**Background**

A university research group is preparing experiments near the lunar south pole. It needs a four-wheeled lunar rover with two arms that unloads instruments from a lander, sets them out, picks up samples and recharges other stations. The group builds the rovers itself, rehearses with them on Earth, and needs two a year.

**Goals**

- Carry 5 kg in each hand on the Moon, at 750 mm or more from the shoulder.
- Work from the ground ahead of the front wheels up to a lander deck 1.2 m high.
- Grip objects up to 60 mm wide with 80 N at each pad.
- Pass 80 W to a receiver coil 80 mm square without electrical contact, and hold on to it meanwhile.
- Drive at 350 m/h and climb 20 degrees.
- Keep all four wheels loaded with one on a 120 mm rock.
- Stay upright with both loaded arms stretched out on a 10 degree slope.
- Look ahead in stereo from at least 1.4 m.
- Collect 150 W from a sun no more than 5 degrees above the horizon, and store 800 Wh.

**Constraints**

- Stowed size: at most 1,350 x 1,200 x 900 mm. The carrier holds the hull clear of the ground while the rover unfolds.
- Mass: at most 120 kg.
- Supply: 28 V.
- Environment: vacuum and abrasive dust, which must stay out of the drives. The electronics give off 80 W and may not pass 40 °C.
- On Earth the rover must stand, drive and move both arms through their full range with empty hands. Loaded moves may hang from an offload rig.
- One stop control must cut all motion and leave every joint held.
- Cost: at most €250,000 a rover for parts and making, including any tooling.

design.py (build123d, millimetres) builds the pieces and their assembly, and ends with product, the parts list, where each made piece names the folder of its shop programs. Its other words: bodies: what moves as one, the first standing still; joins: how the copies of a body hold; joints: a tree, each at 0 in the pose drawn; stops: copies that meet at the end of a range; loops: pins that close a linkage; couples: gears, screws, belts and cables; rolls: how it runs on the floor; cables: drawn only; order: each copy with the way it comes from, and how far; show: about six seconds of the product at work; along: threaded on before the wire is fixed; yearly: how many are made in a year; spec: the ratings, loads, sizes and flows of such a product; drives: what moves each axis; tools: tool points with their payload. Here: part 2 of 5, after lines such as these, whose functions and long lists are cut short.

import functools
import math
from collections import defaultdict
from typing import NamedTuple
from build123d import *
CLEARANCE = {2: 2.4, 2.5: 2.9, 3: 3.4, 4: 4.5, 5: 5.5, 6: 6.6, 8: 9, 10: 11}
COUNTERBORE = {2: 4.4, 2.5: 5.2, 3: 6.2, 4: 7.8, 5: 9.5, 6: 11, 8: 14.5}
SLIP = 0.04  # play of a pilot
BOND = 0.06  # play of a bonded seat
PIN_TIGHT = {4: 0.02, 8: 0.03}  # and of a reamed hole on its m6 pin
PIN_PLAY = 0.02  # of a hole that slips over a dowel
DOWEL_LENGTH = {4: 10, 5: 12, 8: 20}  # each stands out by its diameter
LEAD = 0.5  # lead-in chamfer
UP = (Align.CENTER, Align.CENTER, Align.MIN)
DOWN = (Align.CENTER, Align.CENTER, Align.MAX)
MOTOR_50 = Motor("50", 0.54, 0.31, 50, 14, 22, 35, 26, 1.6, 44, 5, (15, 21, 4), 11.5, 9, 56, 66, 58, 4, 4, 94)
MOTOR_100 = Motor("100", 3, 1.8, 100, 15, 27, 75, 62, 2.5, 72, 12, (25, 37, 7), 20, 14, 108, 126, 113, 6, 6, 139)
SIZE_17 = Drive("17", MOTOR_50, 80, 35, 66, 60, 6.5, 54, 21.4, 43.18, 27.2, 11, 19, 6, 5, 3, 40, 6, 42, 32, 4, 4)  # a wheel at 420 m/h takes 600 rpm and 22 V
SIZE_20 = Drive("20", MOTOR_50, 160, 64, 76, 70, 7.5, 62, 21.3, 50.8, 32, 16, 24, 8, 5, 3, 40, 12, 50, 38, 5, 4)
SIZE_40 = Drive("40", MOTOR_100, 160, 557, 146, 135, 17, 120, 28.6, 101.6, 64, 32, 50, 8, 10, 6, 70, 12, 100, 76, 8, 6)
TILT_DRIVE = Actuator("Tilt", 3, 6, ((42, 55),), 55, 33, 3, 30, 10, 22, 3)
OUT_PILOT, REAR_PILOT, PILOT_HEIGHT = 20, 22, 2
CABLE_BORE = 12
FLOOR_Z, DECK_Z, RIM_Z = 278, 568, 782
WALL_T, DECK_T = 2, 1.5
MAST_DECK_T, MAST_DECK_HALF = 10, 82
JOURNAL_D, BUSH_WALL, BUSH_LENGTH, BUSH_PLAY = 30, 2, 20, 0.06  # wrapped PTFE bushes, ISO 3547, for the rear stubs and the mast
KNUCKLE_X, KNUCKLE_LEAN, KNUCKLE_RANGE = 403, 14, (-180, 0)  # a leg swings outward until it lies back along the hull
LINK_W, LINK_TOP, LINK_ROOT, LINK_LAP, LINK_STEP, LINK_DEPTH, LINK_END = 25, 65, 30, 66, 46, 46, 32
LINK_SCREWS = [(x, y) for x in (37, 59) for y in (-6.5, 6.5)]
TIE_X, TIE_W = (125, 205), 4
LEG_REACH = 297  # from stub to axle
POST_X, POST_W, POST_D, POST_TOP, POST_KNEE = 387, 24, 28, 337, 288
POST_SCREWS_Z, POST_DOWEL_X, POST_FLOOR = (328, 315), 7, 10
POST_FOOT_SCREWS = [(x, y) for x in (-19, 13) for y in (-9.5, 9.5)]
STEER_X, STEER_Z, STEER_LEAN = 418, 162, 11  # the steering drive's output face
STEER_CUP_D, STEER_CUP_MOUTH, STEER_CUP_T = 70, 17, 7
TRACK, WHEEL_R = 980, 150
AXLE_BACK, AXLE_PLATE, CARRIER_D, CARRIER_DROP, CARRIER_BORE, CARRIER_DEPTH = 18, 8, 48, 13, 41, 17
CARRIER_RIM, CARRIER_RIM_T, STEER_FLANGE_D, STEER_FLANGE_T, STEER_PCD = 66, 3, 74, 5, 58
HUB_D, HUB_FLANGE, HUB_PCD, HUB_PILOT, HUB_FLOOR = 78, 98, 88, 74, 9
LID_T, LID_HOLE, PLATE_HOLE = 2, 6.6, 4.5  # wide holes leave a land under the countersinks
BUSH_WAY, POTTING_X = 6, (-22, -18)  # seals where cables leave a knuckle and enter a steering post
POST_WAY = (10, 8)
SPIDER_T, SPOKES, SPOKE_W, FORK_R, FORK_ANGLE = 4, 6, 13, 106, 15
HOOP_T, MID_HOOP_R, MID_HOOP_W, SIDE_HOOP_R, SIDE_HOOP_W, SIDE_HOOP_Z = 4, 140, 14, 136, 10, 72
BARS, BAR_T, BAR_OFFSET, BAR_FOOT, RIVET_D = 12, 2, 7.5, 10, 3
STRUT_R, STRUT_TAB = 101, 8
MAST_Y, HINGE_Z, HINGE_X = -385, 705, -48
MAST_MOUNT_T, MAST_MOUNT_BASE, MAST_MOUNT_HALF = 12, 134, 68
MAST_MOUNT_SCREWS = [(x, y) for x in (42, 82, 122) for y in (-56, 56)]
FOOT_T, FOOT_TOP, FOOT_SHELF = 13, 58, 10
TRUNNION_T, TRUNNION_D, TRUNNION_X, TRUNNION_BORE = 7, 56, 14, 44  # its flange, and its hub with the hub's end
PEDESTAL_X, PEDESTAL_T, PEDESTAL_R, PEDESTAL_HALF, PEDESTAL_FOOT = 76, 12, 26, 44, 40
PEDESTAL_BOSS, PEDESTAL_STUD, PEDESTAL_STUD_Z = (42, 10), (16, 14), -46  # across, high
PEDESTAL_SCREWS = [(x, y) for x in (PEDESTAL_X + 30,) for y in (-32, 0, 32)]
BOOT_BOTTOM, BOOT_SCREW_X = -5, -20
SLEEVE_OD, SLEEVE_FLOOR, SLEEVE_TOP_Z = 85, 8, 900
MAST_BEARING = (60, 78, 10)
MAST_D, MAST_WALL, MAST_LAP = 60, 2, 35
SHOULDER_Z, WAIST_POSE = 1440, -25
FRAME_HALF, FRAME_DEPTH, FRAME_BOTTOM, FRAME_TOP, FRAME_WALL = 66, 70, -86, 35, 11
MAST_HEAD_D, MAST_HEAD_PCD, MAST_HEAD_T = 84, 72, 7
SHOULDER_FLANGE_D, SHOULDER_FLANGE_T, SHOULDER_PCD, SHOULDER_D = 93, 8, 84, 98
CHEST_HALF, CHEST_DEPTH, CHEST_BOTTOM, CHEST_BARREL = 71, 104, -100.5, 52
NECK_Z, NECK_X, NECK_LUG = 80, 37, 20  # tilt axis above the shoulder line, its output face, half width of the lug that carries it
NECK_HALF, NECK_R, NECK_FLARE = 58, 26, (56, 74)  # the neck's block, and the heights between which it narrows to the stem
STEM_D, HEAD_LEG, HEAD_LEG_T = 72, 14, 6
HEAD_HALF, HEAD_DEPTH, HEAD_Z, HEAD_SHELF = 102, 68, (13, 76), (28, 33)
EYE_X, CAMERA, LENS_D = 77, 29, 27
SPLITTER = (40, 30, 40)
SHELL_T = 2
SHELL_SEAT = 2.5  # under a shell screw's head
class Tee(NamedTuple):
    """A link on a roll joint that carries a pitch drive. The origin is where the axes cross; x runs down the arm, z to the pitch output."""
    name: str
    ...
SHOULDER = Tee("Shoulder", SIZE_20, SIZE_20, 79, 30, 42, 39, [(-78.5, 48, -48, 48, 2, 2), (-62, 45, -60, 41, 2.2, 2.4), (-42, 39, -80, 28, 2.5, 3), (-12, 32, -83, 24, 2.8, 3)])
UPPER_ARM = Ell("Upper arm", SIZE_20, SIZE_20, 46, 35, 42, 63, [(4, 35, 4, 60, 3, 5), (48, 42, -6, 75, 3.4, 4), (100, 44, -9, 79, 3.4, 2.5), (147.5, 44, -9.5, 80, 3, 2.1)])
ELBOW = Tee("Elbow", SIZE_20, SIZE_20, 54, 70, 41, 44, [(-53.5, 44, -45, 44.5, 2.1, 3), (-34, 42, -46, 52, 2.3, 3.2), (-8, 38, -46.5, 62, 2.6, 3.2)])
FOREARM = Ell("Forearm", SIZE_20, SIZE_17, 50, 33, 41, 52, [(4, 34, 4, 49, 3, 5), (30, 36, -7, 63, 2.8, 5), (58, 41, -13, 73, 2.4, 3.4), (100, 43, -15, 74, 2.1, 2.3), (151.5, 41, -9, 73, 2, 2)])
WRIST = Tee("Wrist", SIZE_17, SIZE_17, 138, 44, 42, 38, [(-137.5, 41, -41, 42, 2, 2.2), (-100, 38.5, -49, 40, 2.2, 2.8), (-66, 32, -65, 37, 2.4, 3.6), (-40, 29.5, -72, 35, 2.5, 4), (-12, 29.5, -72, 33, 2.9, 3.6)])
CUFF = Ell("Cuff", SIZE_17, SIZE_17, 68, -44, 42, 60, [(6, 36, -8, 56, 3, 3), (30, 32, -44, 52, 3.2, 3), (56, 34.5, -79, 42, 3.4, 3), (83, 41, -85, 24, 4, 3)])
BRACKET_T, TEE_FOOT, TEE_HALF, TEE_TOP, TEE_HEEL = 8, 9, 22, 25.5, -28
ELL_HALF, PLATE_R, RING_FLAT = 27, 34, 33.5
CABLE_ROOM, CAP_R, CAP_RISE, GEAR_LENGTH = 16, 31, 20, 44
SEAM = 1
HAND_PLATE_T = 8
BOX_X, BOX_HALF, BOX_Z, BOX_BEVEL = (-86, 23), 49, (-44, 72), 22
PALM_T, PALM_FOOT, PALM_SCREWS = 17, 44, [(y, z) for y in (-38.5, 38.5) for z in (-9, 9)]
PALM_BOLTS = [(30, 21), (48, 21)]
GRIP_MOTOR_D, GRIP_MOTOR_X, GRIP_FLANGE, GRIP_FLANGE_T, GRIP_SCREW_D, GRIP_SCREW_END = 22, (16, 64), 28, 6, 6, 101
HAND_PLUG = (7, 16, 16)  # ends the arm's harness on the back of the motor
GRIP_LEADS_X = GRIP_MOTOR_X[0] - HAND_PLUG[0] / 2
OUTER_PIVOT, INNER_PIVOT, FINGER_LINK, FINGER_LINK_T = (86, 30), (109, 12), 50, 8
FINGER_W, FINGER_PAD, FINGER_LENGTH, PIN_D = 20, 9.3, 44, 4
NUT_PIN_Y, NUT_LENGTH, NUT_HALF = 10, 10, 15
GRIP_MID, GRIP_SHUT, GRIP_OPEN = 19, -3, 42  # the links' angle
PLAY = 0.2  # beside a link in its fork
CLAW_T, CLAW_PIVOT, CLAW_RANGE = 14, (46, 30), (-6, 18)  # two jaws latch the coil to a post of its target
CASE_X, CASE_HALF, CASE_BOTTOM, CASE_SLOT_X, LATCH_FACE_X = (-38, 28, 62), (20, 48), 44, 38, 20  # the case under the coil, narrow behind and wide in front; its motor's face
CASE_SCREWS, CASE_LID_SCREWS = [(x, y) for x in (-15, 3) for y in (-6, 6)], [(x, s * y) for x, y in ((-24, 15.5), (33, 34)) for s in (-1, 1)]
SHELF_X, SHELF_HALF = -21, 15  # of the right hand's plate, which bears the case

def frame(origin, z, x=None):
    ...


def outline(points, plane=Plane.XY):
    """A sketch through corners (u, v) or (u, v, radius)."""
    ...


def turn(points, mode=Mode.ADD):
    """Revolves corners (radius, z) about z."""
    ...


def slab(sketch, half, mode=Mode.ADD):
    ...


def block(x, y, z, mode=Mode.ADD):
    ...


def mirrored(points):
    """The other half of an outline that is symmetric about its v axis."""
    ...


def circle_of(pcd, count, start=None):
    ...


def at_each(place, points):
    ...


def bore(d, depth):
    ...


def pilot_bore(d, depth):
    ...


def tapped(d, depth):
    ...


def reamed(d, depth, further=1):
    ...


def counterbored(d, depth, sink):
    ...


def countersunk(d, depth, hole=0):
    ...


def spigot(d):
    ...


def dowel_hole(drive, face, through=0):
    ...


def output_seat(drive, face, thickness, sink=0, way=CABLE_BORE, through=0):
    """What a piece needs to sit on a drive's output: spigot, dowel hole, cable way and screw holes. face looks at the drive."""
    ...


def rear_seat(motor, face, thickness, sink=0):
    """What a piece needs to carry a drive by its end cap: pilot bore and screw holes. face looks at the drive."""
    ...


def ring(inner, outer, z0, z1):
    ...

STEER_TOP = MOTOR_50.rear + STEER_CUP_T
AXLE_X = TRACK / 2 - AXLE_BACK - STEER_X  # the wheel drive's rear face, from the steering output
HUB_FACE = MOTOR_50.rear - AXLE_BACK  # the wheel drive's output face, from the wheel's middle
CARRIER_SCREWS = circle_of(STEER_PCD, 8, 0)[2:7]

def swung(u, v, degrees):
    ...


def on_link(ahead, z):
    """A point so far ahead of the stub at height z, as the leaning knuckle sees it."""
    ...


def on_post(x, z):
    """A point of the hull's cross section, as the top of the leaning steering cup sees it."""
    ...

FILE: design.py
def make_leg_link(hand):
    """In the knuckle's frame. The link steps sideways, toward hand * y, to meet the post."""
    ahead, side, half = LEG_REACH - POST_D / 2, hand * (KNUCKLE_X - POST_X), LINK_W / 2
    low = on_link(ahead, POST_TOP - LINK_END)
    top = (low[0] - (LINK_TOP - low[1]) * math.tan(math.radians(KNUCKLE_LEAN)), LINK_TOP)
    bend = (LINK_LAP + 8, top[0] - 20)
    with BuildPart() as link:
        slab(outline([(LINK_ROOT, LINK_STEP), (LINK_LAP + 0.2, LINK_STEP), (LINK_LAP + 0.2, LINK_TOP - LINK_DEPTH), (bend[0], LINK_TOP - LINK_DEPTH), low, top, (bend[0], LINK_TOP), (LINK_ROOT, LINK_TOP)], Plane.XZ), 2 * LINK_W)
        edge = [(0, 0), (bend[0], 0, 60), (bend[1], side, 60), (LEG_REACH, side)]
        slab(outline([(x, y - half, *r) for x, y, *r in edge] + [(x, y + half, *r) for x, y, *r in reversed(edge)]), 2 * LINK_TOP, Mode.INTERSECT)
        skew = side / (bend[1] - bend[0])
        pocket = [(x, (x - bend[0]) * skew + y * (half - 2.5), 5.5) for x, y in ((bend[0] + 2, -1), (bend[1] - 2, -1), (bend[1] - 2, 1), (bend[0] + 2, 1))]
        extrude(outline(pocket, Plane.XY.offset(LINK_TOP - 5)), LINK_DEPTH, dir=(0, 0, -1), mode=Mode.SUBTRACT)  # open underneath
        with at_each(Pos(0, 0, LINK_TOP), LINK_SCREWS):
            counterbored(4, LINK_TOP - LINK_STEP, 3)
        forward = swung(1, 0, KNUCKLE_LEAN)
        with Locations(*[frame((x, side, z), (forward[0], 0, forward[1])) for x, z in (on_link(ahead, z) for z in POST_SCREWS_Z)]):
            tapped(5, 12)
        x, z = on_link(ahead, sum(POST_SCREWS_Z) / 2)
        with Locations(*[frame((x, side + y, z), (forward[0], 0, forward[1])) for y in (-POST_DOWEL_X, POST_DOWEL_X)]):
            reamed(4 - PIN_TIGHT[4], DOWEL_LENGTH[4] - 4, 3)
    return link.part


def link_at(x, hand):
    """Middle (y) and underside (z) of a leg link at x."""
    (x0, z0), (x1, z1) = (LINK_LAP + 8, LINK_TOP - LINK_DEPTH), on_link(LEG_REACH - POST_D / 2, POST_TOP - LINK_END)
    return hand * (KNUCKLE_X - POST_X) * (x - x0) / (on_link(LEG_REACH - POST_D / 2, POST_TOP)[0] - 20 - x0), z0 + (z1 - z0) * (x - x0) / (x1 - x0)


def make_cable_tie(x):
    """Round a leg link and the two cables under it."""
    under, half = link_at(x, 0)[1] - 0.3, LINK_W / 2 + 0.25
    with BuildPart() as tie:
        for more, mode in ((1.2, Mode.ADD), (0, Mode.SUBTRACT)):
            side = [(6 + more / 2, under - 7 - more, 3), (half + more, under - more / 2), (half + more, LINK_TOP + more + 0.03)]
            slab(outline(side + mirrored(side), Plane.YZ), TIE_W / 2, mode)
    return tie.part


def make_steering_post(hand):
    """Stands on the steering cup, x outward. Its pockets look along hand * y."""
    inner, outer = POST_X - POST_W / 2, POST_X + POST_W / 2
    with BuildPart() as post:
        slab(outline([(-29, 0), (22, 0), (22, 3), (16, 9), (*on_post(outer, POST_KNEE - 14), 6), on_post(outer, POST_TOP), on_post(inner, POST_TOP), (*on_post(inner, POST_KNEE - 14), 20)], Plane.XZ), POST_D / 2)
        for z0, z1 in ((POST_KNEE - 6, POST_TOP - LINK_END), (POST_TOP - LINK_END + 3, POST_TOP - 2)):
            corners = [(*on_post(x, z), 3.5) for x, z in ((inner + 2.5, z0), (outer - 2.5, z0), (outer - 2.5, z1), (inner + 2.5, z1))]
            extrude(outline(corners, Plane.XZ.offset(-hand * POST_D / 2)), POST_D - POST_FLOOR, dir=(0, -hand, 0), mode=Mode.SUBTRACT)
        with Locations(*[frame((x, -hand * POST_D / 2, z), (0, -hand, 0)) for x, z in (on_post(POST_X, z) for z in POST_SCREWS_Z)]):
            bore(CLEARANCE[5], POST_FLOOR)
        with Locations(*[frame((x, -hand * POST_D / 2, z), (0, -hand, 0)) for x, z in (on_post(POST_X + s * POST_DOWEL_X, sum(POST_SCREWS_Z) / 2) for s in (-1, 1))]):
            bore(4 + PIN_PLAY, POST_FLOOR)
        with at_each(Rot(180, 0, 0), POST_FOOT_SCREWS):
            tapped(4, 6.5)
        with BuildSketch():  # cable way
            with Locations((-STEER_CUP_D / 4, 0)):
                SlotCenterToCenter(STEER_CUP_D / 2, POST_WAY[0])
        extrude(amount=POST_WAY[1], mode=Mode.SUBTRACT)
    return post.part


def make_potting():
    """Shuts a steering post's cable way round its two cables."""
    with BuildPart() as plug:
        block(POTTING_X, (-POST_WAY[0] / 2, POST_WAY[0] / 2), (0, POST_WAY[1]))
        with Locations(*[frame((POTTING_X[1], y, 5), (1, 0, 0)) for y in (-2.2, 2.2)]):
            bore(4, POTTING_X[1] - POTTING_X[0])
    return plug.part


def make_steering_cup():
    r, room, rear = STEER_CUP_D / 2, SIZE_17.body / 2 + 0.25, MOTOR_50.rear
    with BuildPart() as cup:
        turn([(room + LEAD, STEER_CUP_MOUTH), (r, STEER_CUP_MOUTH), (r, STEER_TOP - 1), (r - 1, STEER_TOP), (CABLE_BORE / 2, STEER_TOP), (CABLE_BORE / 2, rear + 3), (REAR_PILOT / 2, rear + 3),
              (REAR_PILOT / 2, rear + LEAD), (REAR_PILOT / 2 + LEAD, rear), (room, rear), (room, STEER_CUP_MOUTH + LEAD)])
        with at_each(Pos(0, 0, STEER_TOP), circle_of(MOTOR_50.rear_pcd, MOTOR_50.rear_count)):
            counterbored(4, STEER_CUP_T, 2)
        with at_each(Pos(0, 0, rear) * Rot(180, 0, 0), POST_FOOT_SCREWS):
            countersunk(4, STEER_CUP_T)
    return cup.part


def make_steering_flange():
    """Lies under the steering drive's output, z = 0, and is piloted in the carrier."""
    r, t, pilot, rim = STEER_FLANGE_D / 2, STEER_FLANGE_T, (OUT_PILOT - SLIP) / 2, (CARRIER_BORE - SLIP) / 2
    with BuildPart() as flange:
        turn([(CABLE_BORE / 2, PILOT_HEIGHT), (pilot - LEAD, PILOT_HEIGHT), (pilot, PILOT_HEIGHT - LEAD), (pilot, 0), (r - LEAD, 0), (r, -LEAD), (r, LEAD - t), (r - LEAD, -t),
              (rim, -t), (rim, LEAD - t - PILOT_HEIGHT), (rim - LEAD, -t - PILOT_HEIGHT), (CABLE_BORE / 2, -t - PILOT_HEIGHT)])
        dowel_hole(SIZE_17, Pos(), t + PILOT_HEIGHT)
        with at_each(Pos(), circle_of(SIZE_17.out_pcd, SIZE_17.out_count)):
            bore(CLEARANCE[4], t + PILOT_HEIGHT)
        with at_each(Pos(), CARRIER_SCREWS):
            bore(4, t)
    return flange.part


def make_hub_carrier():
    """A round, mitred elbow with a flange at each end. The origin is the steering output's face, x outward along the axle."""
    r, top = CARRIER_D / 2, Plane(Rot(0, -STEER_LEAN, 0)).offset(-STEER_FLANGE_T)
    face = frame((AXLE_X, 0, WHEEL_R - STEER_Z), (1, 0, 0), (0, 1, 0))
    with BuildPart() as carrier:
        with BuildSketch(top):
            with Locations((AXLE_X / 2, 0)):
                SlotCenterToCenter(AXLE_X, CARRIER_D)
        extrude(amount=-CARRIER_D)
        with BuildSketch(Plane.YZ):
            with Locations((0, r - CARRIER_DROP)):
                SlotCenterToCenter(CARRIER_D, CARRIER_D + PLAY, rotation=90)
        extrude(amount=AXLE_X - AXLE_PLATE, both=True, mode=Mode.INTERSECT)
        with Locations(top.location):
            Cylinder(CARRIER_RIM / 2, CARRIER_RIM_T, align=DOWN)
            pilot_bore(CARRIER_BORE, CARRIER_DEPTH - STEER_FLANGE_T)
        with at_each(top.location, CARRIER_SCREWS):
            bore(CLEARANCE[4], CARRIER_RIM_T)
        with Locations(face):
            Cylinder(MOTOR_50.flange / 2 + 1, AXLE_PLATE, align=DOWN)
        rear_seat(MOTOR_50, face, AXLE_PLATE)
        with Locations(face):
            bore(10, AXLE_X - 10)
    return carrier.part


# ================================================================ wheels; z is the axle, outward
def make_hub_drum():
    r, room, end, seat = HUB_D / 2, SIZE_17.body / 2 + 2, HUB_FACE + HUB_FLOOR, SPIDER_T / 2
    with BuildPart() as drum:
        turn([(room, -seat), (HUB_PILOT / 2 - 0.1 - LEAD, -seat), (HUB_PILOT / 2 - 0.1, LEAD - seat), (HUB_PILOT / 2 - 0.1, seat), (HUB_FLANGE / 2, seat), (HUB_FLANGE / 2, seat + 6), (r, seat + 6, 1.2),
              (r, end - 1), (r - 1, end), (r - 3, end), (r - 3, end - LID_T), (LID_HOLE / 2, end - LID_T), (LID_HOLE / 2, end - 2 * LID_T), (0, end - 2 * LID_T), (0, HUB_FACE - PILOT_HEIGHT), ((OUT_PILOT - SLIP) / 2, HUB_FACE - PILOT_HEIGHT),
              ((OUT_PILOT - SLIP) / 2, HUB_FACE), (room - LEAD, HUB_FACE), (room - LEAD, HUB_FACE - PILOT_HEIGHT), (room, HUB_FACE - PILOT_HEIGHT)])
        with at_each(Pos(0, 0, end - LID_T), circle_of(SIZE_17.out_pcd, SIZE_17.out_count)):
            counterbored(4, HUB_FLOOR - LID_T, 4)
        dowel_hole(SIZE_17, Pos(0, 0, HUB_FACE) * Rot(180, 0, 0), HUB_FLOOR - LID_T)
        with Locations((0, 0, end)):
            bore(4, HUB_FLOOR + PILOT_HEIGHT)
        with at_each(Pos(0, 0, seat) * Rot(180, 0, 0), circle_of(HUB_PCD, SPOKES, 0)):
            bore(4, 6)
    return drum.part


def make_hub_lid():
    with BuildPart() as lid:
        Cylinder(HUB_D / 2 - 3.2, LID_T, align=UP)
        with Locations((0, 0, LID_T)):
            countersunk(4, LID_T, LID_HOLE)
    return lid.part


def make_wheel_spider():
    """Six spokes, each forking to the middle hoop."""
    rim, half = MID_HOOP_R - HOOP_T, SPOKE_W / 2
    arm = [(HUB_PILOT / 2, half + 2), (FORK_R - 4, half, 14), swung(rim + 2, 0, FORK_ANGLE + 2.2), swung(rim + 2, 0, FORK_ANGLE - 1.2)]
    with BuildPart() as spider:
        with BuildSketch() as plan:
            Circle(HUB_FLANGE / 2 + 2)
            with PolarLocations(0, SPOKES):
                add(outline(arm + [(FORK_R + 7, 0, 7)] + [(u, -v, *r) for u, v, *r in reversed(arm)]))
            fillet([v for v in plan.vertices() if abs(math.hypot(v.X, v.Y) - HUB_FLANGE / 2 - 2) < 0.01], 8)
            Circle(rim - 0.05, mode=Mode.INTERSECT)
            Circle(HUB_PILOT / 2, mode=Mode.SUBTRACT)
            with PolarLocations(HUB_PCD / 2, SPOKES):
                Circle(CLEARANCE[4] / 2, mode=Mode.SUBTRACT)
            with PolarLocations(STRUT_R, SPOKES):
                Rectangle(STRUT_TAB + 0.2, SPIDER_T + 0.2, mode=Mode.SUBTRACT)
        extrude(amount=SPIDER_T / 2, both=True)
    return spider.part


def make_wheel_strut():
    """From a spoke out to a side hoop; x is the radius, y the axle."""
    rim, face, tab, end = SIDE_HOOP_R - HOOP_T - 0.1, SPIDER_T / 2, STRUT_TAB / 2, SIDE_HOOP_Z + SIDE_HOOP_W / 2 - 1
    with BuildPart() as strut:
        slab(outline([(STRUT_R - tab, 0.1), (STRUT_R + tab, 0.1), (STRUT_R + tab, face), (STRUT_R + 11, face), (STRUT_R + 11, 14, 20), (rim - 2, 42, 40), (rim, end - 9), (rim, end), (rim - 5, end),
                      (rim - 8, 45, 30), (STRUT_R + 1, 16, 18), (STRUT_R - 16, face + 2), (STRUT_R - 16, face), (STRUT_R - tab, face)]), SPIDER_T / 2)
    return strut.part


def hoop(radius, width, holes):
    """A rolled strip, welded at a seam on x."""
    with BuildPart() as part:
        turn(ring(2 * (radius - HOOP_T), 2 * radius, -width / 2, width / 2))
        with Locations(*[Rot(0, 0, 360 / holes * (k + 0.5)) * frame((radius + 1, 0, 0), (1, 0, 0)) for k in range(holes)]):
            bore(RIVET_D + 0.1, HOOP_T + 2)
    return part.part


def make_middle_hoop():
    return hoop(MID_HOOP_R, MID_HOOP_W, 2 * BARS)


def make_side_hoop():
    return hoop(SIDE_HOOP_R, SIDE_HOOP_W, BARS)


def make_wheel_bar():
    """A pierced grouser with a foot on each hoop; x is the radius through its rivets, y the axle."""
    t, foot, tip, end = BAR_T, BAR_FOOT / 2, math.sqrt(WHEEL_R ** 2 - (BAR_OFFSET + BAR_T) ** 2), SIDE_HOOP_Z + BAR_FOOT / 2
    mid, side = MID_HOOP_R + 2 * t, SIDE_HOOP_R + 2 * t
    with BuildPart() as bar:
        extrude(outline([(mid, -foot), (tip - 2, -foot), (tip, foot), (tip, 22, 120), (side + 3.5, end - 2), (side + 2, end), (side, end), (side, end - BAR_FOOT), (side + 1, end - BAR_FOOT),
                         (side + 1, end - BAR_FOOT - 2), (side - 4, end - BAR_FOOT - 4), (mid - 3, foot + 5), (mid + 1, foot + 2), (mid + 1, foot), (mid, foot)], Plane.XY.offset(BAR_OFFSET)), t, dir=(0, 0, 1))
        with at_each(Pos(0, 0, BAR_OFFSET + t), [(tip - 4.5 - k, 14 + 9 * k) for k in range(6)]):
            bore(3.5, t)
        for radius, y in ((MID_HOOP_R, 0), (SIDE_HOOP_R, SIDE_HOOP_Z)):
            corners = [(radius, -foot), (radius + t, -foot), (radius + t, BAR_OFFSET, t), (radius + 2 * t + 0.5, BAR_OFFSET), (radius + 2 * t + 0.5, BAR_OFFSET + t), (radius, BAR_OFFSET + t, 2 * t)]
            slab(outline(corners, Plane.XZ.offset(-y)), foot)
            with Locations(frame((radius + t, y, 0), (1, 0, 0))):
                bore(RIVET_D + 0.1, t)
    return bar.part


# ================================================================ mast
WAIST_REAR_Z = HINGE_Z + FOOT_TOP + SLEEVE_FLOOR
WAIST_Z = WAIST_REAR_Z + MOTOR_50.rear  # the waist drive's output face
MAST_TUBE_Z = (SLEEVE_TOP_Z + 2, SHOULDER_Z + FRAME_BOTTOM - MAST_HEAD_T)
MOUNT_X = HINGE_X - MOTOR_100.rear
MOUNT_DROP = HINGE_Z - DECK_Z - DECK_T - MAST_DECK_T
FOOT_HALF = SLEEVE_OD / 2 + 3
BOOT_SEATS = [frame((BOOT_SCREW_X, s * FOOT_HALF, FOOT_TOP - FOOT_SHELF / 2), (0, s, 0)) for s in (-1, 1)]


def make_mast_mount():
    """The origin is the rear face of the mast's drive, which lies along x."""
    t, half = MAST_MOUNT_T, MAST_MOUNT_HALF
    with BuildPart() as mount:
        slab(outline([(-t, half), (0, half), (0, t - MOUNT_DROP, 28), (MAST_MOUNT_BASE, t - MOUNT_DROP), (MAST_MOUNT_BASE, -MOUNT_DROP), (-t, -MOUNT_DROP)], Plane.XZ), half)
        with BuildSketch(Plane.YZ):
            Circle(half)
            Rectangle(2 * half, MOUNT_DROP, align=(Align.CENTER, Align.MAX))
        extrude(amount=MAST_MOUNT_BASE, both=True, mode=Mode.INTERSECT)
        rear_seat(MOTOR_100, frame((0, 0, 0), (1, 0, 0), (0, 1, 0)), t)
        with at_each(Pos(0, 0, t - MOUNT_DROP), MAST_MOUNT_SCREWS):
            bore(CLEARANCE[6], t)
    return mount.part


def make_mast_foot():
    """The origin is on the hinge under the mast's axis."""
    half, under = FOOT_HALF, FOOT_TOP - FOOT_SHELF
    with BuildPart() as foot:
        slab(outline([(HINGE_X, -half), (HINGE_X + FOOT_T, -half), (HINGE_X + FOOT_T, under, 5.5), (half, under), (half, FOOT_TOP), (HINGE_X, FOOT_TOP)], Plane.XZ), half)
        with BuildSketch(Plane.YZ):
            Circle(half)
            Rectangle(2 * half, FOOT_TOP, align=(Align.CENTER, Align.MIN))
        extrude(amount=FOOT_TOP, both=True, mode=Mode.INTERSECT)
        with BuildSketch():
            Circle(half)
            Rectangle(-HINGE_X, 2 * half, align=(Align.MAX, Align.CENTER))
        extrude(amount=FOOT_TOP, both=True, mode=Mode.INTERSECT)
        output_seat(SIZE_40, frame((HINGE_X, 0, 0), (-1, 0, 0), (0, 0, 1)), FOOT_T, way=FOOT_T + PILOT_HEIGHT)
        rear_seat(MOTOR_50, Pos(0, 0, FOOT_TOP), FOOT_SHELF)
        with Locations(*BOOT_SEATS):
            tapped(3, 7)
    return foot.part


def make_mast_trunnion():
    """Carries the hinge on from the foot to the pedestal. z is the hinge's axis, 0 under the mast."""
    root, r, hub, room, journal, end = HINGE_X + FOOT_T, FOOT_HALF - 1, TRUNNION_D / 2, TRUNNION_BORE / 2, JOURNAL_D / 2, PEDESTAL_X + PEDESTAL_T
    with BuildPart() as trunnion:
        turn([(room, root), (r - 1, root), (r, root + 1), (r, root + TRUNNION_T), (hub, root + TRUNNION_T, 2), (hub, TRUNNION_X), (journal, TRUNNION_X + 10, 3),
              (journal, end - 1), (journal - 1, end), (0, end), (0, TRUNNION_X - 4), (room, TRUNNION_X - 4)])
        with at_each(Pos(0, 0, root + TRUNNION_T), circle_of(SIZE_40.out_pcd, SIZE_40.out_count)):
            bore(CLEARANCE[SIZE_40.out_screw], TRUNNION_T)
        with Locations(frame((hub, 0, 0), (1, 0, 0))):
            bore(CABLE_BORE, hub / 2)
    return trunnion.part


def make_mast_pedestal():
    """Bears the trunnion's end. The origin is on the hinge under the mast; the stud is the seat of a launch lock."""
    back = PEDESTAL_X + PEDESTAL_T
    with BuildPart() as pedestal:
        slab(outline([(PEDESTAL_X, PEDESTAL_R), (back, PEDESTAL_R), (back, BRACKET_T - MOUNT_DROP), (PEDESTAL_X + PEDESTAL_FOOT, BRACKET_T - MOUNT_DROP),
                      (PEDESTAL_X + PEDESTAL_FOOT, -MOUNT_DROP), (PEDESTAL_X, -MOUNT_DROP)], Plane.XZ), PEDESTAL_HALF)
        side = [(PEDESTAL_HALF, -MOUNT_DROP), (PEDESTAL_HALF, PEDESTAL_STUD_Z - 20, 30), (PEDESTAL_R - 4, PEDESTAL_R, PEDESTAL_R - 4)]
        slab(outline(side + mirrored(side), Plane.YZ.offset(PEDESTAL_X)), PEDESTAL_FOOT, Mode.INTERSECT)
        for (d, height), z in ((PEDESTAL_BOSS, 0), (PEDESTAL_STUD, PEDESTAL_STUD_Z)):
            with Locations(frame((PEDESTAL_X, 0, z), (-1, 0, 0))):
                Cylinder(d / 2, height, align=UP)
        with Locations(frame((PEDESTAL_X - PEDESTAL_BOSS[1], 0, 0), (-1, 0, 0))):
            pilot_bore(JOURNAL_D + 2 * BUSH_WALL, PEDESTAL_BOSS[1] + PEDESTAL_T)
        with at_each(Pos(0, 0, BRACKET_T - MOUNT_DROP), PEDESTAL_SCREWS):
            bore(CLEARANCE[6], BRACKET_T)
    return pedestal.part


def make_mast_boot():
    """Carries the sleeve's outline on down to the hinge."""
    with BuildPart() as boot:
        with BuildSketch(Plane.XY.offset(BOOT_BOTTOM)):
            for r, mode in ((FOOT_HALF + SHELL_T, Mode.ADD), (FOOT_HALF, Mode.SUBTRACT)):
                with Locations((PLAY - FOOT_HALF, 0)):
                    SlotCenterToCenter(2 * FOOT_HALF, 2 * r, mode=mode)
            split(bisect_by=Plane.YZ.offset(HINGE_X + FOOT_T))
        extrude(amount=FOOT_TOP - BOOT_BOTTOM)
        with Locations(frame((2 * FOOT_HALF, 0, 0), (1, 0, 0))):
            bore(JOURNAL_D + 4, 2 * FOOT_HALF)
        with Locations(*[seat * Pos(0, 0, SHELL_T) for seat in BOOT_SEATS]):
            bore(CLEARANCE[3], SHELL_T)
    return boot.part


def make_mast_sleeve():
    r, seat, top, pilot = SLEEVE_OD / 2, (MAST_BEARING[1] + BOND) / 2, SLEEVE_TOP_Z - HINGE_Z - FOOT_TOP, (REAR_PILOT - SLIP) / 2
    with BuildPart() as sleeve:
        turn([(pilot - 2, -PILOT_HEIGHT), (pilot - LEAD, -PILOT_HEIGHT), (pilot, LEAD - PILOT_HEIGHT), (pilot, 0), (r - LEAD, 0), (r, LEAD), (r, top - 1), (r - 1, top), (seat + LEAD, top), (seat, top - LEAD),
              (seat, top - MAST_BEARING[2]), (seat - 0.6, top - MAST_BEARING[2]), (seat - 0.6, SLEEVE_FLOOR), (REAR_PILOT / 2, SLEEVE_FLOOR),
              (REAR_PILOT / 2, SLEEVE_FLOOR - 3), (pilot - 2, SLEEVE_FLOOR - 3)])
        with at_each(Rot(180, 0, 0), circle_of(MOTOR_50.rear_pcd, MOTOR_50.rear_count)):
            bore(CLEARANCE[4], SLEEVE_FLOOR)
    return sleeve.part


def make_mast_heel():
    journal, plug, step, pilot = (MAST_BEARING[0] - BOND) / 2, MAST_D / 2 - MAST_WALL - BOND / 2, MAST_TUBE_Z[0] - WAIST_Z, (OUT_PILOT - SLIP) / 2
    under = SLEEVE_TOP_Z - MAST_BEARING[2] - WAIST_Z
    with BuildPart() as heel:
        turn([(CABLE_BORE / 2, -PILOT_HEIGHT), (pilot - LEAD, -PILOT_HEIGHT), (pilot, LEAD - PILOT_HEIGHT), (pilot, 0), (journal + 2, 0), (journal + 2, under), (journal, under), (journal, step - LEAD), (journal - LEAD, step),
              (plug, step), (plug, step + MAST_LAP - LEAD), (plug - LEAD, step + MAST_LAP), (plug - 3.5, step + MAST_LAP), (plug - 3.5, BRACKET_T), (CABLE_BORE / 2, BRACKET_T)])
        with at_each(Rot(180, 0, 0), circle_of(SIZE_20.out_pcd, SIZE_20.out_count)):
            bore(CLEARANCE[SIZE_20.out_screw], BRACKET_T)
        dowel_hole(SIZE_20, Rot(180, 0, 0), BRACKET_T)
    return heel.part


def make_mast_tube():
    with BuildPart() as tube:
        turn(ring(MAST_D - 2 * MAST_WALL, MAST_D, 0, MAST_TUBE_Z[1] - MAST_TUBE_Z[0]))
    return tube.part


def make_mast_head():
    plug, pilot = MAST_D / 2 - MAST_WALL - BOND / 2, (REAR_PILOT - SLIP) / 2
    with BuildPart() as head:
        turn([(plug - 3, -MAST_LAP), (plug - LEAD, -MAST_LAP), (plug, LEAD - MAST_LAP), (plug, 0), (MAST_HEAD_D / 2, 0), (MAST_HEAD_D / 2, MAST_HEAD_T - LEAD), (MAST_HEAD_D / 2 - LEAD, MAST_HEAD_T),
              (pilot, MAST_HEAD_T), (pilot, MAST_HEAD_T + 1.5), (pilot - LEAD, MAST_HEAD_T + PILOT_HEIGHT), (8, MAST_HEAD_T + PILOT_HEIGHT), (8, 0), (plug - 3, 0)])
        with at_each(Pos(0, 0, MAST_HEAD_T), circle_of(MAST_HEAD_PCD, 4)):
            bore(CLEARANCE[5], MAST_HEAD_T)
    return head.part


# ================================================================ torso and head; the origin is on the shoulder line
NECK_REAR = NECK_X - TILT_DRIVE.mount
NECK_SCREWS = [(NECK_REAR - BRACKET_T / 2 - LEAD, z) for z in (58, NECK_Z - 2)]
CHEST_SCREWS = [(x, FRAME_BOTTOM + FRAME_WALL / 2) for x in (-48, 48)]
CHEST_POSTS = [(x, -58) for x in (-36, 36)]
HEAD_SCREWS = [(x, sum(HEAD_SHELF) / 2 + 0.5) for x in (-30, 30)]
HEAD_POSTS = [(x, 60) for x in (-44, 44)]
EYE_LEAD_X = -NECK_X - HEAD_LEG_T / 2
CAMERA_SCREWS = [(x + dx, 0) for x in (-EYE_X, EYE_X) for dx in (-8, 8)]


def make_shoulder_frame():
    half, deep, lug = FRAME_HALF, FRAME_DEPTH / 2, NECK_REAR - BRACKET_T
    with BuildPart() as part:
        slab(outline([(-half, FRAME_BOTTOM, 3), (half, FRAME_BOTTOM, 3), (half, FRAME_TOP, 3), (NECK_REAR, FRAME_TOP), (NECK_REAR, NECK_Z + NECK_LUG + 1), (lug, NECK_Z + NECK_LUG + 1), (lug, FRAME_TOP), (-half, FRAME_TOP, 3)], Plane.XZ), deep)
        slab(outline([(x * (half - FRAME_WALL), z, 10.5) for x, z in ((-1, FRAME_BOTTOM + FRAME_WALL), (1, FRAME_BOTTOM + FRAME_WALL), (1, FRAME_TOP - 6), (-1, FRAME_TOP - 6))], Plane.XZ), deep, Mode.SUBTRACT)
        with BuildSketch(Plane.YZ):
            with Locations((0, NECK_Z)):
                Circle(NECK_LUG)
                Rectangle(2 * NECK_LUG, NECK_Z, align=(Align.CENTER, Align.MAX))
            with Locations((0, FRAME_TOP)):
                Rectangle(FRAME_DEPTH, FRAME_TOP - FRAME_BOTTOM, align=(Align.CENTER, Align.MAX))
        extrude(amount=half, both=True, mode=Mode.INTERSECT)
        seat = frame((NECK_REAR, 0, NECK_Z), (1, 0, 0), (0, 1, 0))
        with Locations(seat):
            bore(CABLE_BORE, BRACKET_T)
        with at_each(seat, circle_of(TILT_DRIVE.mount_pcd, 4)):
            bore(CLEARANCE[TILT_DRIVE.mount_screw], BRACKET_T)
        with Locations(*[frame((x, side * NECK_LUG, z), (0, side, 0)) for x, z in NECK_SCREWS for side in (-1, 1)]):
            tapped(3, 7)
        for side in (-1, 1):
            face = frame((side * half, 0, 0), (side, 0, 0), (0, 1, 0))
            with Locations(face):
                pilot_bore(REAR_PILOT, FRAME_WALL)
            with at_each(face, circle_of(SHOULDER_PCD, 4)):
                tapped(4, 9)
        under = frame((0, 0, FRAME_BOTTOM), (0, 0, -1), (1, 0, 0))
        with Locations(under):
            pilot_bore(REAR_PILOT, FRAME_WALL)
        with at_each(under, circle_of(MAST_HEAD_PCD, 4)):
            bore(5, FRAME_WALL)
        with Locations(*[frame((x, deep, z), (0, 1, 0)) for x, z in CHEST_SCREWS]):
            tapped(3, 7)
        with Locations((lug - 5.5, 0, FRAME_TOP)):
            bore(10, 20)
    return part.part


def make_bus_splitter():
    with BuildPart() as box:
        Box(*SPLITTER, align=DOWN)
        fillet(box.edges().filter_by(Axis.Z), 3)
    return box.part

def make_shoulder_flange():
    r, t, pilot = SHOULDER_FLANGE_D / 2, SHOULDER_FLANGE_T, (REAR_PILOT - SLIP) / 2
    with BuildPart() as flange:
        turn([(pilot - 2, -PILOT_HEIGHT), (pilot - LEAD, -PILOT_HEIGHT), (pilot, LEAD - PILOT_HEIGHT), (pilot, 0), (r - LEAD, 0), (r, LEAD), (r, t - LEAD), (r - LEAD, t),
              (REAR_PILOT / 2 + LEAD, t), (REAR_PILOT / 2, t - LEAD), (REAR_PILOT / 2, t - 3), (pilot - 2, t - 3)])
        with at_each(Rot(180, 0, 0), circle_of(MOTOR_50.rear_pcd, MOTOR_50.rear_count)):
            counterbored(4, t, 4.5)
        with at_each(Pos(0, 0, t), circle_of(SHOULDER_PCD, 4)):
            bore(CLEARANCE[4], t)
        with at_each(Pos(0, 0, t), circle_of(SHOULDER_PCD, 2, 0)):
            bore(3, t)
    return flange.part


def make_shoulder_sleeve():
    """Covers the first arm drive; two ears hold it on the flange."""
    r, end = SHOULDER_D / 2, MOTOR_50.rear - SEAM / 2
    with BuildPart() as sleeve:
        turn([(r - SHELL_T, 0), (r, 0), (r, end - 1), (r - 1, end), (r - SHELL_T, end)])
        with BuildSketch():
            with PolarLocations(SHOULDER_PCD / 2 + 1, 2):
                RectangleRounded(9, 12, 2)
        extrude(amount=4)
        with at_each(Pos(0, 0, 4), circle_of(SHOULDER_PCD, 2, 0)):
            bore(CLEARANCE[3], 4)
    return sleeve.part


def chest_body(inset):
    """Box and shoulder barrel."""
    half, deep = CHEST_HALF - inset, CHEST_DEPTH / 2 - inset
    with BuildPart() as body:
        block((-half, half), (-deep + 2, deep - 2), (CHEST_BOTTOM + inset, 0))
        fillet(body.edges().filter_by(lambda e: e.center().Z < -1), 6 - inset)
        with Locations(Rot(0, 90, 0)):
            Cylinder(CHEST_BARREL - inset, 2 * (FRAME_HALF + SHOULDER_FLANGE_T - SEAM / 2 - inset))
    return body.part


def posts_between(posts, back, split):
    """Bores the posts along y by which screws from behind draw a front shell onto a rear one."""
    for x, z in posts:
        with Locations(frame((x, back, z), (0, 1, 0))):
            bore(COUNTERBORE[3], back - split - 4)
            bore(CLEARANCE[3], back - split)
            bore(2.4, back - split + 11)


@functools.cache
def chest_shell():
    deep = CHEST_DEPTH / 2 - 2
    with BuildPart() as shell:
        add(chest_body(0))
        add(chest_body(SHELL_T), mode=Mode.SUBTRACT)
        with Locations(*[frame((x, 0, z), (0, 1, 0)) for x, z in CHEST_POSTS]):
            Cylinder(5, 2 * deep - 1)
        with Locations(*[frame((x, FRAME_DEPTH / 2, z), (0, 1, 0)) for x, z in CHEST_SCREWS]):
            Cylinder(5, deep - FRAME_DEPTH / 2 - 0.5, align=UP)
        with Locations(*[frame((x, deep, z), (0, 1, 0)) for x, z in CHEST_SCREWS]):
            counterbored(3, deep - FRAME_DEPTH / 2, deep - FRAME_DEPTH / 2 - 4)
        posts_between(CHEST_POSTS, deep, 0)
        with Locations(Rot(0, 90, 0)):
            Cylinder(SHOULDER_FLANGE_D / 2 + 0.5, 2 * CHEST_HALF + 20, mode=Mode.SUBTRACT)
        Cylinder(STEM_D / 2 - SHELL_T, NECK_Z, align=UP, mode=Mode.SUBTRACT)
        with Locations(frame((0, 0, CHEST_BOTTOM), (0, 0, -1))):
            bore(MAST_D + 1, 2 * SHELL_T)
    return shell.part


def half_of(shell, plane, keep):
    with BuildPart() as half:
        add(shell)
        split(bisect_by=plane, keep=keep)
    return half.part


def make_chest_shell():
    return half_of(chest_shell(), Plane.XZ, Keep.TOP)


def make_back_shell():
    return half_of(chest_shell(), Plane.XZ, Keep.BOTTOM)


def neck_body(inset):
    """A block with a round top under the head, which narrows to a round stem."""
    r, stem, (low, high) = NECK_R - inset, STEM_D / 2 - inset, NECK_FLARE
    with BuildPart() as body:
        with BuildSketch(Plane.YZ):
            with Locations((0, NECK_Z)):
                Circle(r)
                Rectangle(2 * r, NECK_Z, align=(Align.CENTER, Align.MAX))
        extrude(amount=NECK_HALF - inset, both=True)
        fillet(body.edges().filter_by(lambda edge: abs(edge.center().X) > 1 and edge.center().Z > 1), 5 - inset)
        turn([(0, low - 6 + inset), (STEM_D / 2 - 9 - inset, low - 6 + inset), (NECK_HALF + 7 - inset, high + inset), (NECK_HALF + 7 - inset, 2 * NECK_Z), (0, 2 * NECK_Z)], Mode.INTERSECT)
        turn([(0, 0), (stem, 0), (stem, low - inset / 2, 6 - inset), (r - 3, high - inset), (0, high - inset)])
    return body.part


@functools.cache
def neck_shell():
    with BuildPart() as posts:
        with Locations(*[frame((x, side * NECK_LUG, z), (0, side, 0)) for x, z in NECK_SCREWS for side in (-1, 1)]):
            Cylinder(4.4, STEM_D / 2, align=UP)
        add(neck_body(SHELL_T / 2), mode=Mode.INTERSECT)
    with BuildPart() as shell:
        add(neck_body(0))
        add(neck_body(SHELL_T), mode=Mode.SUBTRACT)
        add(posts.part)
        with Locations(*[frame((x, side * STEM_D / 2, z), (0, side, 0)) for x, z in NECK_SCREWS for side in (-1, 1)]):
            counterbored(3, STEM_D / 2 - NECK_LUG, STEM_D / 2 - NECK_LUG - SHELL_SEAT)
        with Locations(Rot(0, 90, 0)):  # it saddles the chest
            Cylinder(CHEST_BARREL + PLAY, 2 * CHEST_HALF, mode=Mode.SUBTRACT)
        for side in (-1, 1):  # slots under the head, for its leg and its cable
            block((side * (NECK_X - SEAM), side * (NECK_X + HEAD_LEG_T + SEAM)), (-NECK_R, NECK_R), (NECK_Z + HEAD_Z[0] - 3, 2 * NECK_Z), Mode.SUBTRACT)
    return shell.part


def make_neck_shell(keep):
    return half_of(neck_shell(), Plane.XZ, keep)


def make_head_bracket():
    """The origin is on the tilt axis, in the middle of the head."""
    a, low, top, half, end = TILT_DRIVE, HEAD_SHELF[0], HEAD_SHELF[1] + 1, TEE_HALF, EYE_X + CAMERA / 2
    face = frame((NECK_X, 0, 0), (-1, 0, 0), (0, 0, 1))
    with BuildPart() as bracket:
        block((-end, end), (-half, half), (low, top))
        with BuildSketch(Plane.YZ.offset(NECK_X)) as leg:
            Circle(a.hub / 2)
            Rectangle(HEAD_LEG, low, align=(Align.CENTER, Align.MIN))
            fillet([v for v in leg.vertices() if 1 < v.Y < low - 1], 5.5)
        extrude(amount=HEAD_LEG_T)
        fillet(bracket.edges().filter_by(Axis.Y).sort_by_distance((NECK_X, 0, low))[0], 3.2)
        with Locations(face):
            spigot(a.pilot)
        dowel_hole(a, face, HEAD_LEG_T)
        with at_each(face, circle_of(a.out_pcd, a.out_count)):
            bore(CLEARANCE[a.out_screw], HEAD_LEG_T)
        with at_each(Pos(0, 0, top), CAMERA_SCREWS):
            bore(CLEARANCE[3], top - low)
        with Locations((EYE_LEAD_X, 0, top)):
            bore(6, top - low)
        with Locations(*[frame((x, half, z), (0, 1, 0)) for x, z in HEAD_SCREWS]):
            tapped(3, 7)
    return bracket.part


EYE_Z = HEAD_SHELF[1] + 1 + CAMERA / 2


@functools.cache
def head_shell():
    deep = HEAD_DEPTH / 2
    with BuildPart() as shell:
        block((-HEAD_HALF, HEAD_HALF), (-deep, deep), HEAD_Z)
        fillet(shell.edges(), 4)
        block((SHELL_T - HEAD_HALF, HEAD_HALF - SHELL_T), (SHELL_T - deep, deep - SHELL_T), (HEAD_Z[0] + SHELL_T, HEAD_Z[1] - SHELL_T), Mode.SUBTRACT)
        with Locations(*[frame((x, 0, z), (0, 1, 0)) for x, z in HEAD_POSTS]):
            Cylinder(5, HEAD_DEPTH - 1)
        with Locations(*[frame((x, TEE_HALF, z + 1), (0, 1, 0)) for x, z in HEAD_SCREWS]):
            Cylinder(5, deep - TEE_HALF - 0.5, align=UP)
        with Locations(*[frame((x, deep, z), (0, 1, 0)) for x, z in HEAD_SCREWS]):
            counterbored(3, deep - TEE_HALF, deep - TEE_HALF - 4)
        posts_between(HEAD_POSTS, deep, 0)
        with Locations(frame((NECK_HALF + SEAM, 0, 0), (1, 0, 0))):
            bore(2 * (NECK_R + 4), 2 * (NECK_HALF + SEAM))
        with Locations(*[frame((x, -deep, EYE_Z), (0, -1, 0)) for x in (-EYE_X, EYE_X)]):
            bore(LENS_D + 3, SHELL_T)
    return shell.part


def make_face_shell():
    return half_of(head_shell(), Plane.XZ, Keep.TOP)


def make_nape_shell():
    return half_of(head_shell(), Plane.XZ, Keep.BOTTOM)


def make_head_camera():
    """Looks along z; two tapped holes in its -y side."""
    with BuildPart() as camera:
        Box(CAMERA, CAMERA, CAMERA + 1)
        Cylinder(LENS_D / 2 + 1, HEAD_DEPTH / 2 + 2, align=UP)
        with Locations(*[frame((x, -CAMERA / 2, 0), (0, -1, 0)) for x in (-8, 8)]):
            bore(3, 6)
    return camera.part


def make_lens(d):
    with BuildPart() as lens:
        turn([(0, 0), (d / 2, 0), (d / 2, 1.5), (d / 2 - 1, 2.5), (0, 2.5)])
    return lens.part


# ================================================================ arm links
def shell_screws(link):
    """Where the shells are screwed to a link's bracket: x, y, z of the seat and the way it looks."""
    if isinstance(link, Tee):
        under = link.out - MOTOR_50.rear - BRACKET_T
        return [(TEE_FOOT / 2 - link.reach, y, TEE_TOP, 1) for y in (-5, 5)] + [(0, y, under, -1) for y in (-24, 24)]
    top, low = max(link.axis + RING_FLAT, BRACKET_T), min(link.axis - RING_FLAT, 0)
    return [(link.ring + BRACKET_T / 2, y, z, way) for z, way in ((top, 1), (low, -1)) for y in (-5, 5)]


def tee_window(link):
    """x of the cable's way through a bracket."""
    return max(TEE_FOOT - link.reach + 6.5, -41)


def make_tee_bracket(link):
    back, seat, inside = -link.reach, link.out - MOTOR_50.rear, TEE_FOOT - link.reach
    under, knee = seat - BRACKET_T, TEE_HEEL + BRACKET_T
    strut = seat < TEE_HEEL
    upper = [(inside, knee, 7.5), (-PLATE_R - 4, seat, 7.5)] if strut else [(inside, seat)]
    lower = [(-PLATE_R - 8, under, 12), (back, TEE_HEEL, 4)] if strut else [(back, under, 4)]
    with BuildPart() as bracket:
        slab(outline([(back, TEE_TOP), (inside, TEE_TOP), *upper, (PLATE_R, seat), (PLATE_R, under), *lower], Plane.XZ), PLATE_R)
        with BuildSketch() as plan:
            Circle(PLATE_R)
            Rectangle(link.reach, 2 * TEE_HALF, align=(Align.MAX, Align.CENTER))
            fillet([v for v in plan.vertices() if back < v.X < 0], 8)
        extrude(amount=MOTOR_50.rear, both=True, mode=Mode.INTERSECT)
        output_seat(link.roll, frame((back, 0, 0), (-1, 0, 0), (0, 0, -1)), TEE_FOOT, way=TEE_FOOT + PILOT_HEIGHT)
        rear_seat(MOTOR_50, Pos(0, 0, seat), BRACKET_T)
        with Locations(frame((tee_window(link), 0, under), (0, 0, -1))):
            bore(13, knee - under)
        for x, y, z, way in shell_screws(link):
            with Locations(frame((x, y, z), (0, 0, way))):
                tapped(3, 7) if way > 0 else bore(3, BRACKET_T)
    return bracket.part


def make_ell_bracket(link):
    face, top, low = link.ring + BRACKET_T, link.axis + RING_FLAT, link.axis - RING_FLAT
    corner = [(face, 0), (face, top), (link.ring, top), (link.ring, BRACKET_T)] if link.axis > 0 else [(link.ring, 0, 7.5), (link.ring, low), (face, low), (face, BRACKET_T)]
    with BuildPart() as bracket:
        slab(outline([(-ELL_HALF, 0), *corner, (-ELL_HALF, BRACKET_T)], Plane.XZ), ELL_HALF)
        with BuildSketch():
            Circle(ELL_HALF)
            Rectangle(face, 2 * ELL_HALF, align=(Align.MIN, Align.CENTER))
        extrude(amount=MOTOR_50.rear, both=True, mode=Mode.INTERSECT)
        with BuildSketch(Plane.YZ):
            with Locations((0, link.axis)):
                Circle(PLATE_R + 1)
                Rectangle(2 * ELL_HALF, 2 * MOTOR_50.rear, align=(Align.CENTER, Align.MAX if link.axis > 0 else Align.MIN))
        extrude(amount=face, both=True, mode=Mode.INTERSECT)
        output_seat(link.pitch, frame((0, 0, 0), (0, 0, -1), (1, 0, 0)), BRACKET_T)
        rear_seat(MOTOR_50, frame((face, 0, link.axis), (1, 0, 0), (0, 1, 0)), BRACKET_T)
        if link.axis < 0:
            with Locations((link.ring - 17, 0, BRACKET_T)):
                bore(13, BRACKET_T)
        for x, y, z, way in shell_screws(link):
            with Locations(frame((x, y, z), (0, 0, way))):
                tapped(3, 7)
    return bracket.part


def limb_section(x, half, low, top, upper, lower):
    points = []
    for k in range(16):
        y, z = swung(0, -1, 360 * k / 16)
        power = upper if z > 0 else lower
        size = (abs(y) ** power + abs(z) ** power) ** (-1 / power)
        points.append((half * y * size, (low + top + (top - low) * z * size) / 2))
    with BuildSketch(Plane.YZ.offset(x)) as section:
        with BuildLine():
            Spline(points, periodic=True)
        make_face()
    return section.sketch


def link_body(link, inset, past=0):
    """A barrel about the pitch axis with a domed cap, and a limb lofted along the arm; past lengthens both open ends."""
    r = link.barrel - inset
    if isinstance(link, Tee):
        mouth, cap, way, open_end = link.out - SEAM / 2 + past, link.out - MOTOR_50.rear - BRACKET_T - CABLE_ROOM + inset, -1, 0
        flank = [(r, link.out - GEAR_LENGTH), (link.tail - inset, cap + CAP_RISE - inset / 2, 22)]
    else:
        mouth, cap, way, open_end = SEAM / 2 - past, link.crown - inset, 1, len(link.rows) - 1
        flank = [(r, cap - CAP_RISE + inset / 2, 22)]
    with BuildPart() as body:
        turn([(0, mouth), (r, mouth), *flank, (CAP_R - inset / 2, cap, 3), (0, cap)])
        loft([limb_section(x + way * past * (k == open_end), half - inset, low + inset, top - inset, *full) for k, (x, half, low, top, *full) in enumerate(link.rows)])
    return body.part


@functools.cache
def link_shell(name):
    link = next(k for k in (SHOULDER, UPPER_ARM, ELBOW, FOREARM, WRIST, CUFF) if k.name == name)
    outer = link_body(link, 0)
    with BuildPart() as posts:
        for x, y, z, way in shell_screws(link):
            with Locations(frame((x, y, z), (0, 0, way))):
                Cylinder(5.5, 30, align=UP)
        add(link_body(link, SHELL_T / 2, -0.2), mode=Mode.INTERSECT)
    with BuildPart() as shell:
        add(outer)
        add(link_body(link, SHELL_T, 1), mode=Mode.SUBTRACT)
        add(posts.part)
        with Locations(Pos(0, 0, link.out - SEAM / 2) * Rot(180, 0, 0) if isinstance(link, Tee) else Pos(0, 0, SEAM / 2)):  # room for the barrel of the link across the pitch joint
            bore(2 * (link.barrel + SEAM), 2 * MOTOR_50.rear)
        for x, y, z, way in shell_screws(link):
            with Locations(frame((x, y, z + way * 32), (0, 0, way))):
                counterbored(3, 32, 32 - SHELL_SEAT)
    return shell.part


def belly_zone(link):
    """What belongs to the second shell of a link."""
    with BuildPart() as zone:
        if isinstance(link, Tee):
            block((-200, 200), (-100, 100), (-200, 0))
        else:
            block((0, 200), (-100, 100), (-200, SEAM / 4))
            block((link.ring - 2, 200), (-100, 100), (-200, link.axis))
    return zone.part


def make_link_hood(link):
    with BuildPart() as hood:
        add(link_shell(link.name))
        add(belly_zone(link), mode=Mode.SUBTRACT)
    return hood.part


def make_link_belly(link):
    with BuildPart() as belly:
        add(link_shell(link.name))
        add(belly_zone(link), mode=Mode.INTERSECT)
    return belly.part


# ================================================================ hands
HAND_PLATE_Z = 26
HAND_SHELL_SCREWS = [(HAND_PLATE_T / 2, y, way * HAND_PLATE_Z, way) for way in (1, -1) for y in (-22, 22)]
FORK = FINGER_LINK_T / 2 + PLAY
FINGER_BASE = (INNER_PIVOT[0] - OUTER_PIVOT[0], INNER_PIVOT[1] - OUTER_PIVOT[1])
NUT_ARM = OUTER_PIVOT[1] - NUT_PIN_Y
NUT_RANGE = [round(NUT_ARM * math.tan(math.radians(a - GRIP_MID)), 1) for a in (GRIP_SHUT, GRIP_OPEN)]
LATCH_RANGE = [round(NUT_ARM * math.tan(math.radians(a)), 1) for a in CLAW_RANGE]
LATCH_Z = BOX_Z[1] - PLAY - FINGER_W / 2
NUT_FORK = [(NUT_ARM + 3.2, -4.5), (NUT_ARM + 3.2, -PIN_D / 2 - 0.05), (NUT_ARM - 2.6, -PIN_D / 2 - 0.05, 2), (NUT_ARM - 2.6, PIN_D / 2 + 0.05, 2), (NUT_ARM + 3.2, PIN_D / 2 + 0.05), (NUT_ARM + 3.2, 4.5)]


def make_hand_plate():
    with BuildPart() as plate:
        with BuildSketch(Plane.YZ):
            RectangleRounded(2 * PALM_FOOT, 2 * HAND_PLATE_Z, 10)
        extrude(amount=HAND_PLATE_T)
        output_seat(SIZE_17, frame((0, 0, 0), (-1, 0, 0), (0, 0, 1)), HAND_PLATE_T, sink=4.2, way=HAND_PLATE_T + PILOT_HEIGHT)
        with at_each(frame((0, 0, 0), (-1, 0, 0), (0, 1, 0)), PALM_SCREWS):
            bore(CLEARANCE[4], HAND_PLATE_T)
        with Locations(*[frame((x, y, z), (0, 0, way)) for x, y, z, way in HAND_SHELL_SCREWS]):
            tapped(3, 7)
    return plate.part


def make_coil_post():
    """The right hand's plate: it rises to a shelf for the charging head."""
    with BuildPart() as post:
        add(make_hand_plate())
        slab(outline([(0, HAND_PLATE_Z), (HAND_PLATE_T, HAND_PLATE_Z), (HAND_PLATE_T, CASE_BOTTOM), (SHELF_X, CASE_BOTTOM), (SHELF_X, CASE_BOTTOM - BRACKET_T), (0, CASE_BOTTOM - BRACKET_T)], Plane.XZ), SHELF_HALF)
        for x, y in CASE_SCREWS:
            with Locations((x, y, CASE_BOTTOM)):
                bore(4, BRACKET_T) if x < 0 else tapped(4, 9)
    return post.part


def make_palm():
    """One of two like halves; z = 0 is where they meet."""
    x0, flange, (bx, by), (ax, ay) = HAND_PLATE_T, GRIP_MOTOR_X[1] - GRIP_FLANGE_T, OUTER_PIVOT, INNER_PIVOT
    side = [(x0, PALM_FOOT), (x0 + 11, PALM_FOOT), (x0 + 11, 27, 7.5), (bx - 16, 27, 10), (bx - 5, by + 7, 5), (bx + 8, by + 7, 7), (ax + 6, ay + 5, 5)]
    with BuildPart() as palm:
        extrude(outline(side + [(x, -y, *r) for x, y, *r in reversed(side)]), PALM_T, dir=(0, 0, 1))
        block((GRIP_MOTOR_X[1] + 4, ax + 10), (-PALM_FOOT, PALM_FOOT), (FINGER_W / 2, PALM_T), Mode.SUBTRACT)
        block((GRIP_MOTOR_X[1] + 4, ax + 10), (-PALM_FOOT, PALM_FOOT), (0, FORK), Mode.SUBTRACT)
        block((flange, ax), (-4, 4), (0, FORK), Mode.SUBTRACT)
        block((0, flange + 1), (-GRIP_MOTOR_D / 2 - 0.1, GRIP_MOTOR_D / 2 + 0.1), (0, GRIP_MOTOR_D / 2 + 0.5), Mode.SUBTRACT)
        with BuildSketch():
            with Locations((flange + GRIP_FLANGE_T / 2, 0)):
                SlotCenterToCenter(GRIP_FLANGE, GRIP_FLANGE_T + 0.1, rotation=90)
        extrude(amount=GRIP_FLANGE / 2 + 0.02, mode=Mode.SUBTRACT)
        with BuildSketch():  # the nut's guide, and its stops
            with Locations((bx + sum(NUT_RANGE) / 2, 0)):
                RectangleRounded(NUT_LENGTH + NUT_RANGE[1] - NUT_RANGE[0], 2 * NUT_HALF + 0.1, 3)
        extrude(amount=PALM_T, mode=Mode.SUBTRACT)
        with at_each(Pos(0, 0, PALM_T), [(x, s * y) for x, y in (OUTER_PIVOT, INNER_PIVOT) for s in (-1, 1)]):
            bore(PIN_D - PIN_TIGHT[PIN_D], PALM_T)
        with at_each(Pos(0, 0, PALM_T), PALM_BOLTS):
            counterbored(4, PALM_T, 7)
        with Locations((GRIP_LEADS_X, 0, PALM_T)):
            bore(6, PALM_T)
        with at_each(Rot(180, 0, 0), PALM_BOLTS):
            tapped(4, 10)
        with Locations(*[frame((x0, y, z), (-1, 0, 0)) for y, z in PALM_SCREWS if z > 0]):
            bore(4, 11)
    return palm.part


def make_grip_motor():
    with BuildPart() as motor:
        Cylinder(GRIP_MOTOR_D / 2, GRIP_MOTOR_X[1] - GRIP_MOTOR_X[0], align=DOWN)
        Box(GRIP_FLANGE, GRIP_FLANGE, GRIP_FLANGE_T, align=DOWN)
        bore(GRIP_SCREW_D + 0.06, 12)
    return motor.part


def make_hand_plug():
    with BuildPart() as plug:
        Box(*HAND_PLUG)
    return plug.part


def make_grip_spindle():
    with BuildPart() as spindle:
        with Locations((0, 0, -12)):
            Cylinder(GRIP_SCREW_D / 2, GRIP_SCREW_END - GRIP_MOTOR_X[1] + 12, align=UP)
    return spindle.part


def make_grip_nut():
    with BuildPart() as nut:
        with BuildSketch():
            RectangleRounded(NUT_LENGTH, 2 * NUT_HALF, 3.2)
        extrude(amount=FINGER_W / 2, both=True)
        for side in (-1, 1):
            block((-NUT_LENGTH, NUT_LENGTH), (side * 5.5, side * 2 * NUT_HALF), (-FORK, FORK), Mode.SUBTRACT)
        with at_each(Pos(0, 0, FINGER_W / 2), [(0, -NUT_PIN_Y), (0, NUT_PIN_Y)]):
            bore(PIN_D - PIN_TIGHT[PIN_D], FINGER_W)
        with Locations(frame((NUT_LENGTH / 2, 0, 0), (1, 0, 0))):
            bore(GRIP_SCREW_D, NUT_LENGTH)
    return nut.part


def link_eyes():
    with at_each(Pos(0, 0, FINGER_LINK_T / 2), [(0, 0), (FINGER_LINK, 0)]):
        bore(PIN_D + 0.03, FINGER_LINK_T)


def make_outer_link():
    """Dog-legged, with a fork that the nut's pin drives."""
    fork = [(*swung(u, v, -90 - GRIP_MID), *r) for u, v, *r in ((0, -5, 4), *NUT_FORK)]
    with BuildPart() as link:
        slab(outline([*fork, (3.5, -4.5, 4), (23, 5, 8), (FINGER_LINK + 3, -6, 4.4), (FINGER_LINK + 6, 3, 4.4), (23, 14, 10), (-3, 4.5, 4)]), FINGER_LINK_T / 2)
        link_eyes()
    return link.part


def make_inner_link():
    with BuildPart() as link:
        with BuildSketch():
            with Locations((FINGER_LINK / 2, 0)):
                SlotCenterToCenter(FINGER_LINK, 9)
        extrude(amount=FINGER_LINK_T / 2, both=True)
        link_eyes()
    return link.part


def make_finger():
    """The origin is its pin on the inner link; the pad looks along -y."""
    bx, by = -FINGER_BASE[0], -FINGER_BASE[1]
    with BuildPart() as finger:
        slab(outline([(FINGER_LENGTH, -FINGER_PAD), (FINGER_LENGTH, -2, 2), (9, -1, 8), (bx + 1, by + 6.5, 4.5), (bx - 7, by - 1, 4.5), (-4, -4.5), (5, -FINGER_PAD)]), FINGER_W / 2)
        slab(outline([(bx - 10, -FORK), (7.8, -FORK, 3.2), (7.8, FORK, 3.2), (bx - 10, FORK)], Plane.XZ), FINGER_LINK, Mode.SUBTRACT)
        with at_each(Pos(0, 0, FINGER_W / 2), [(0, 0), (bx, by)]):
            bore(PIN_D - PIN_TIGHT[PIN_D], FINGER_W)
    return finger.part
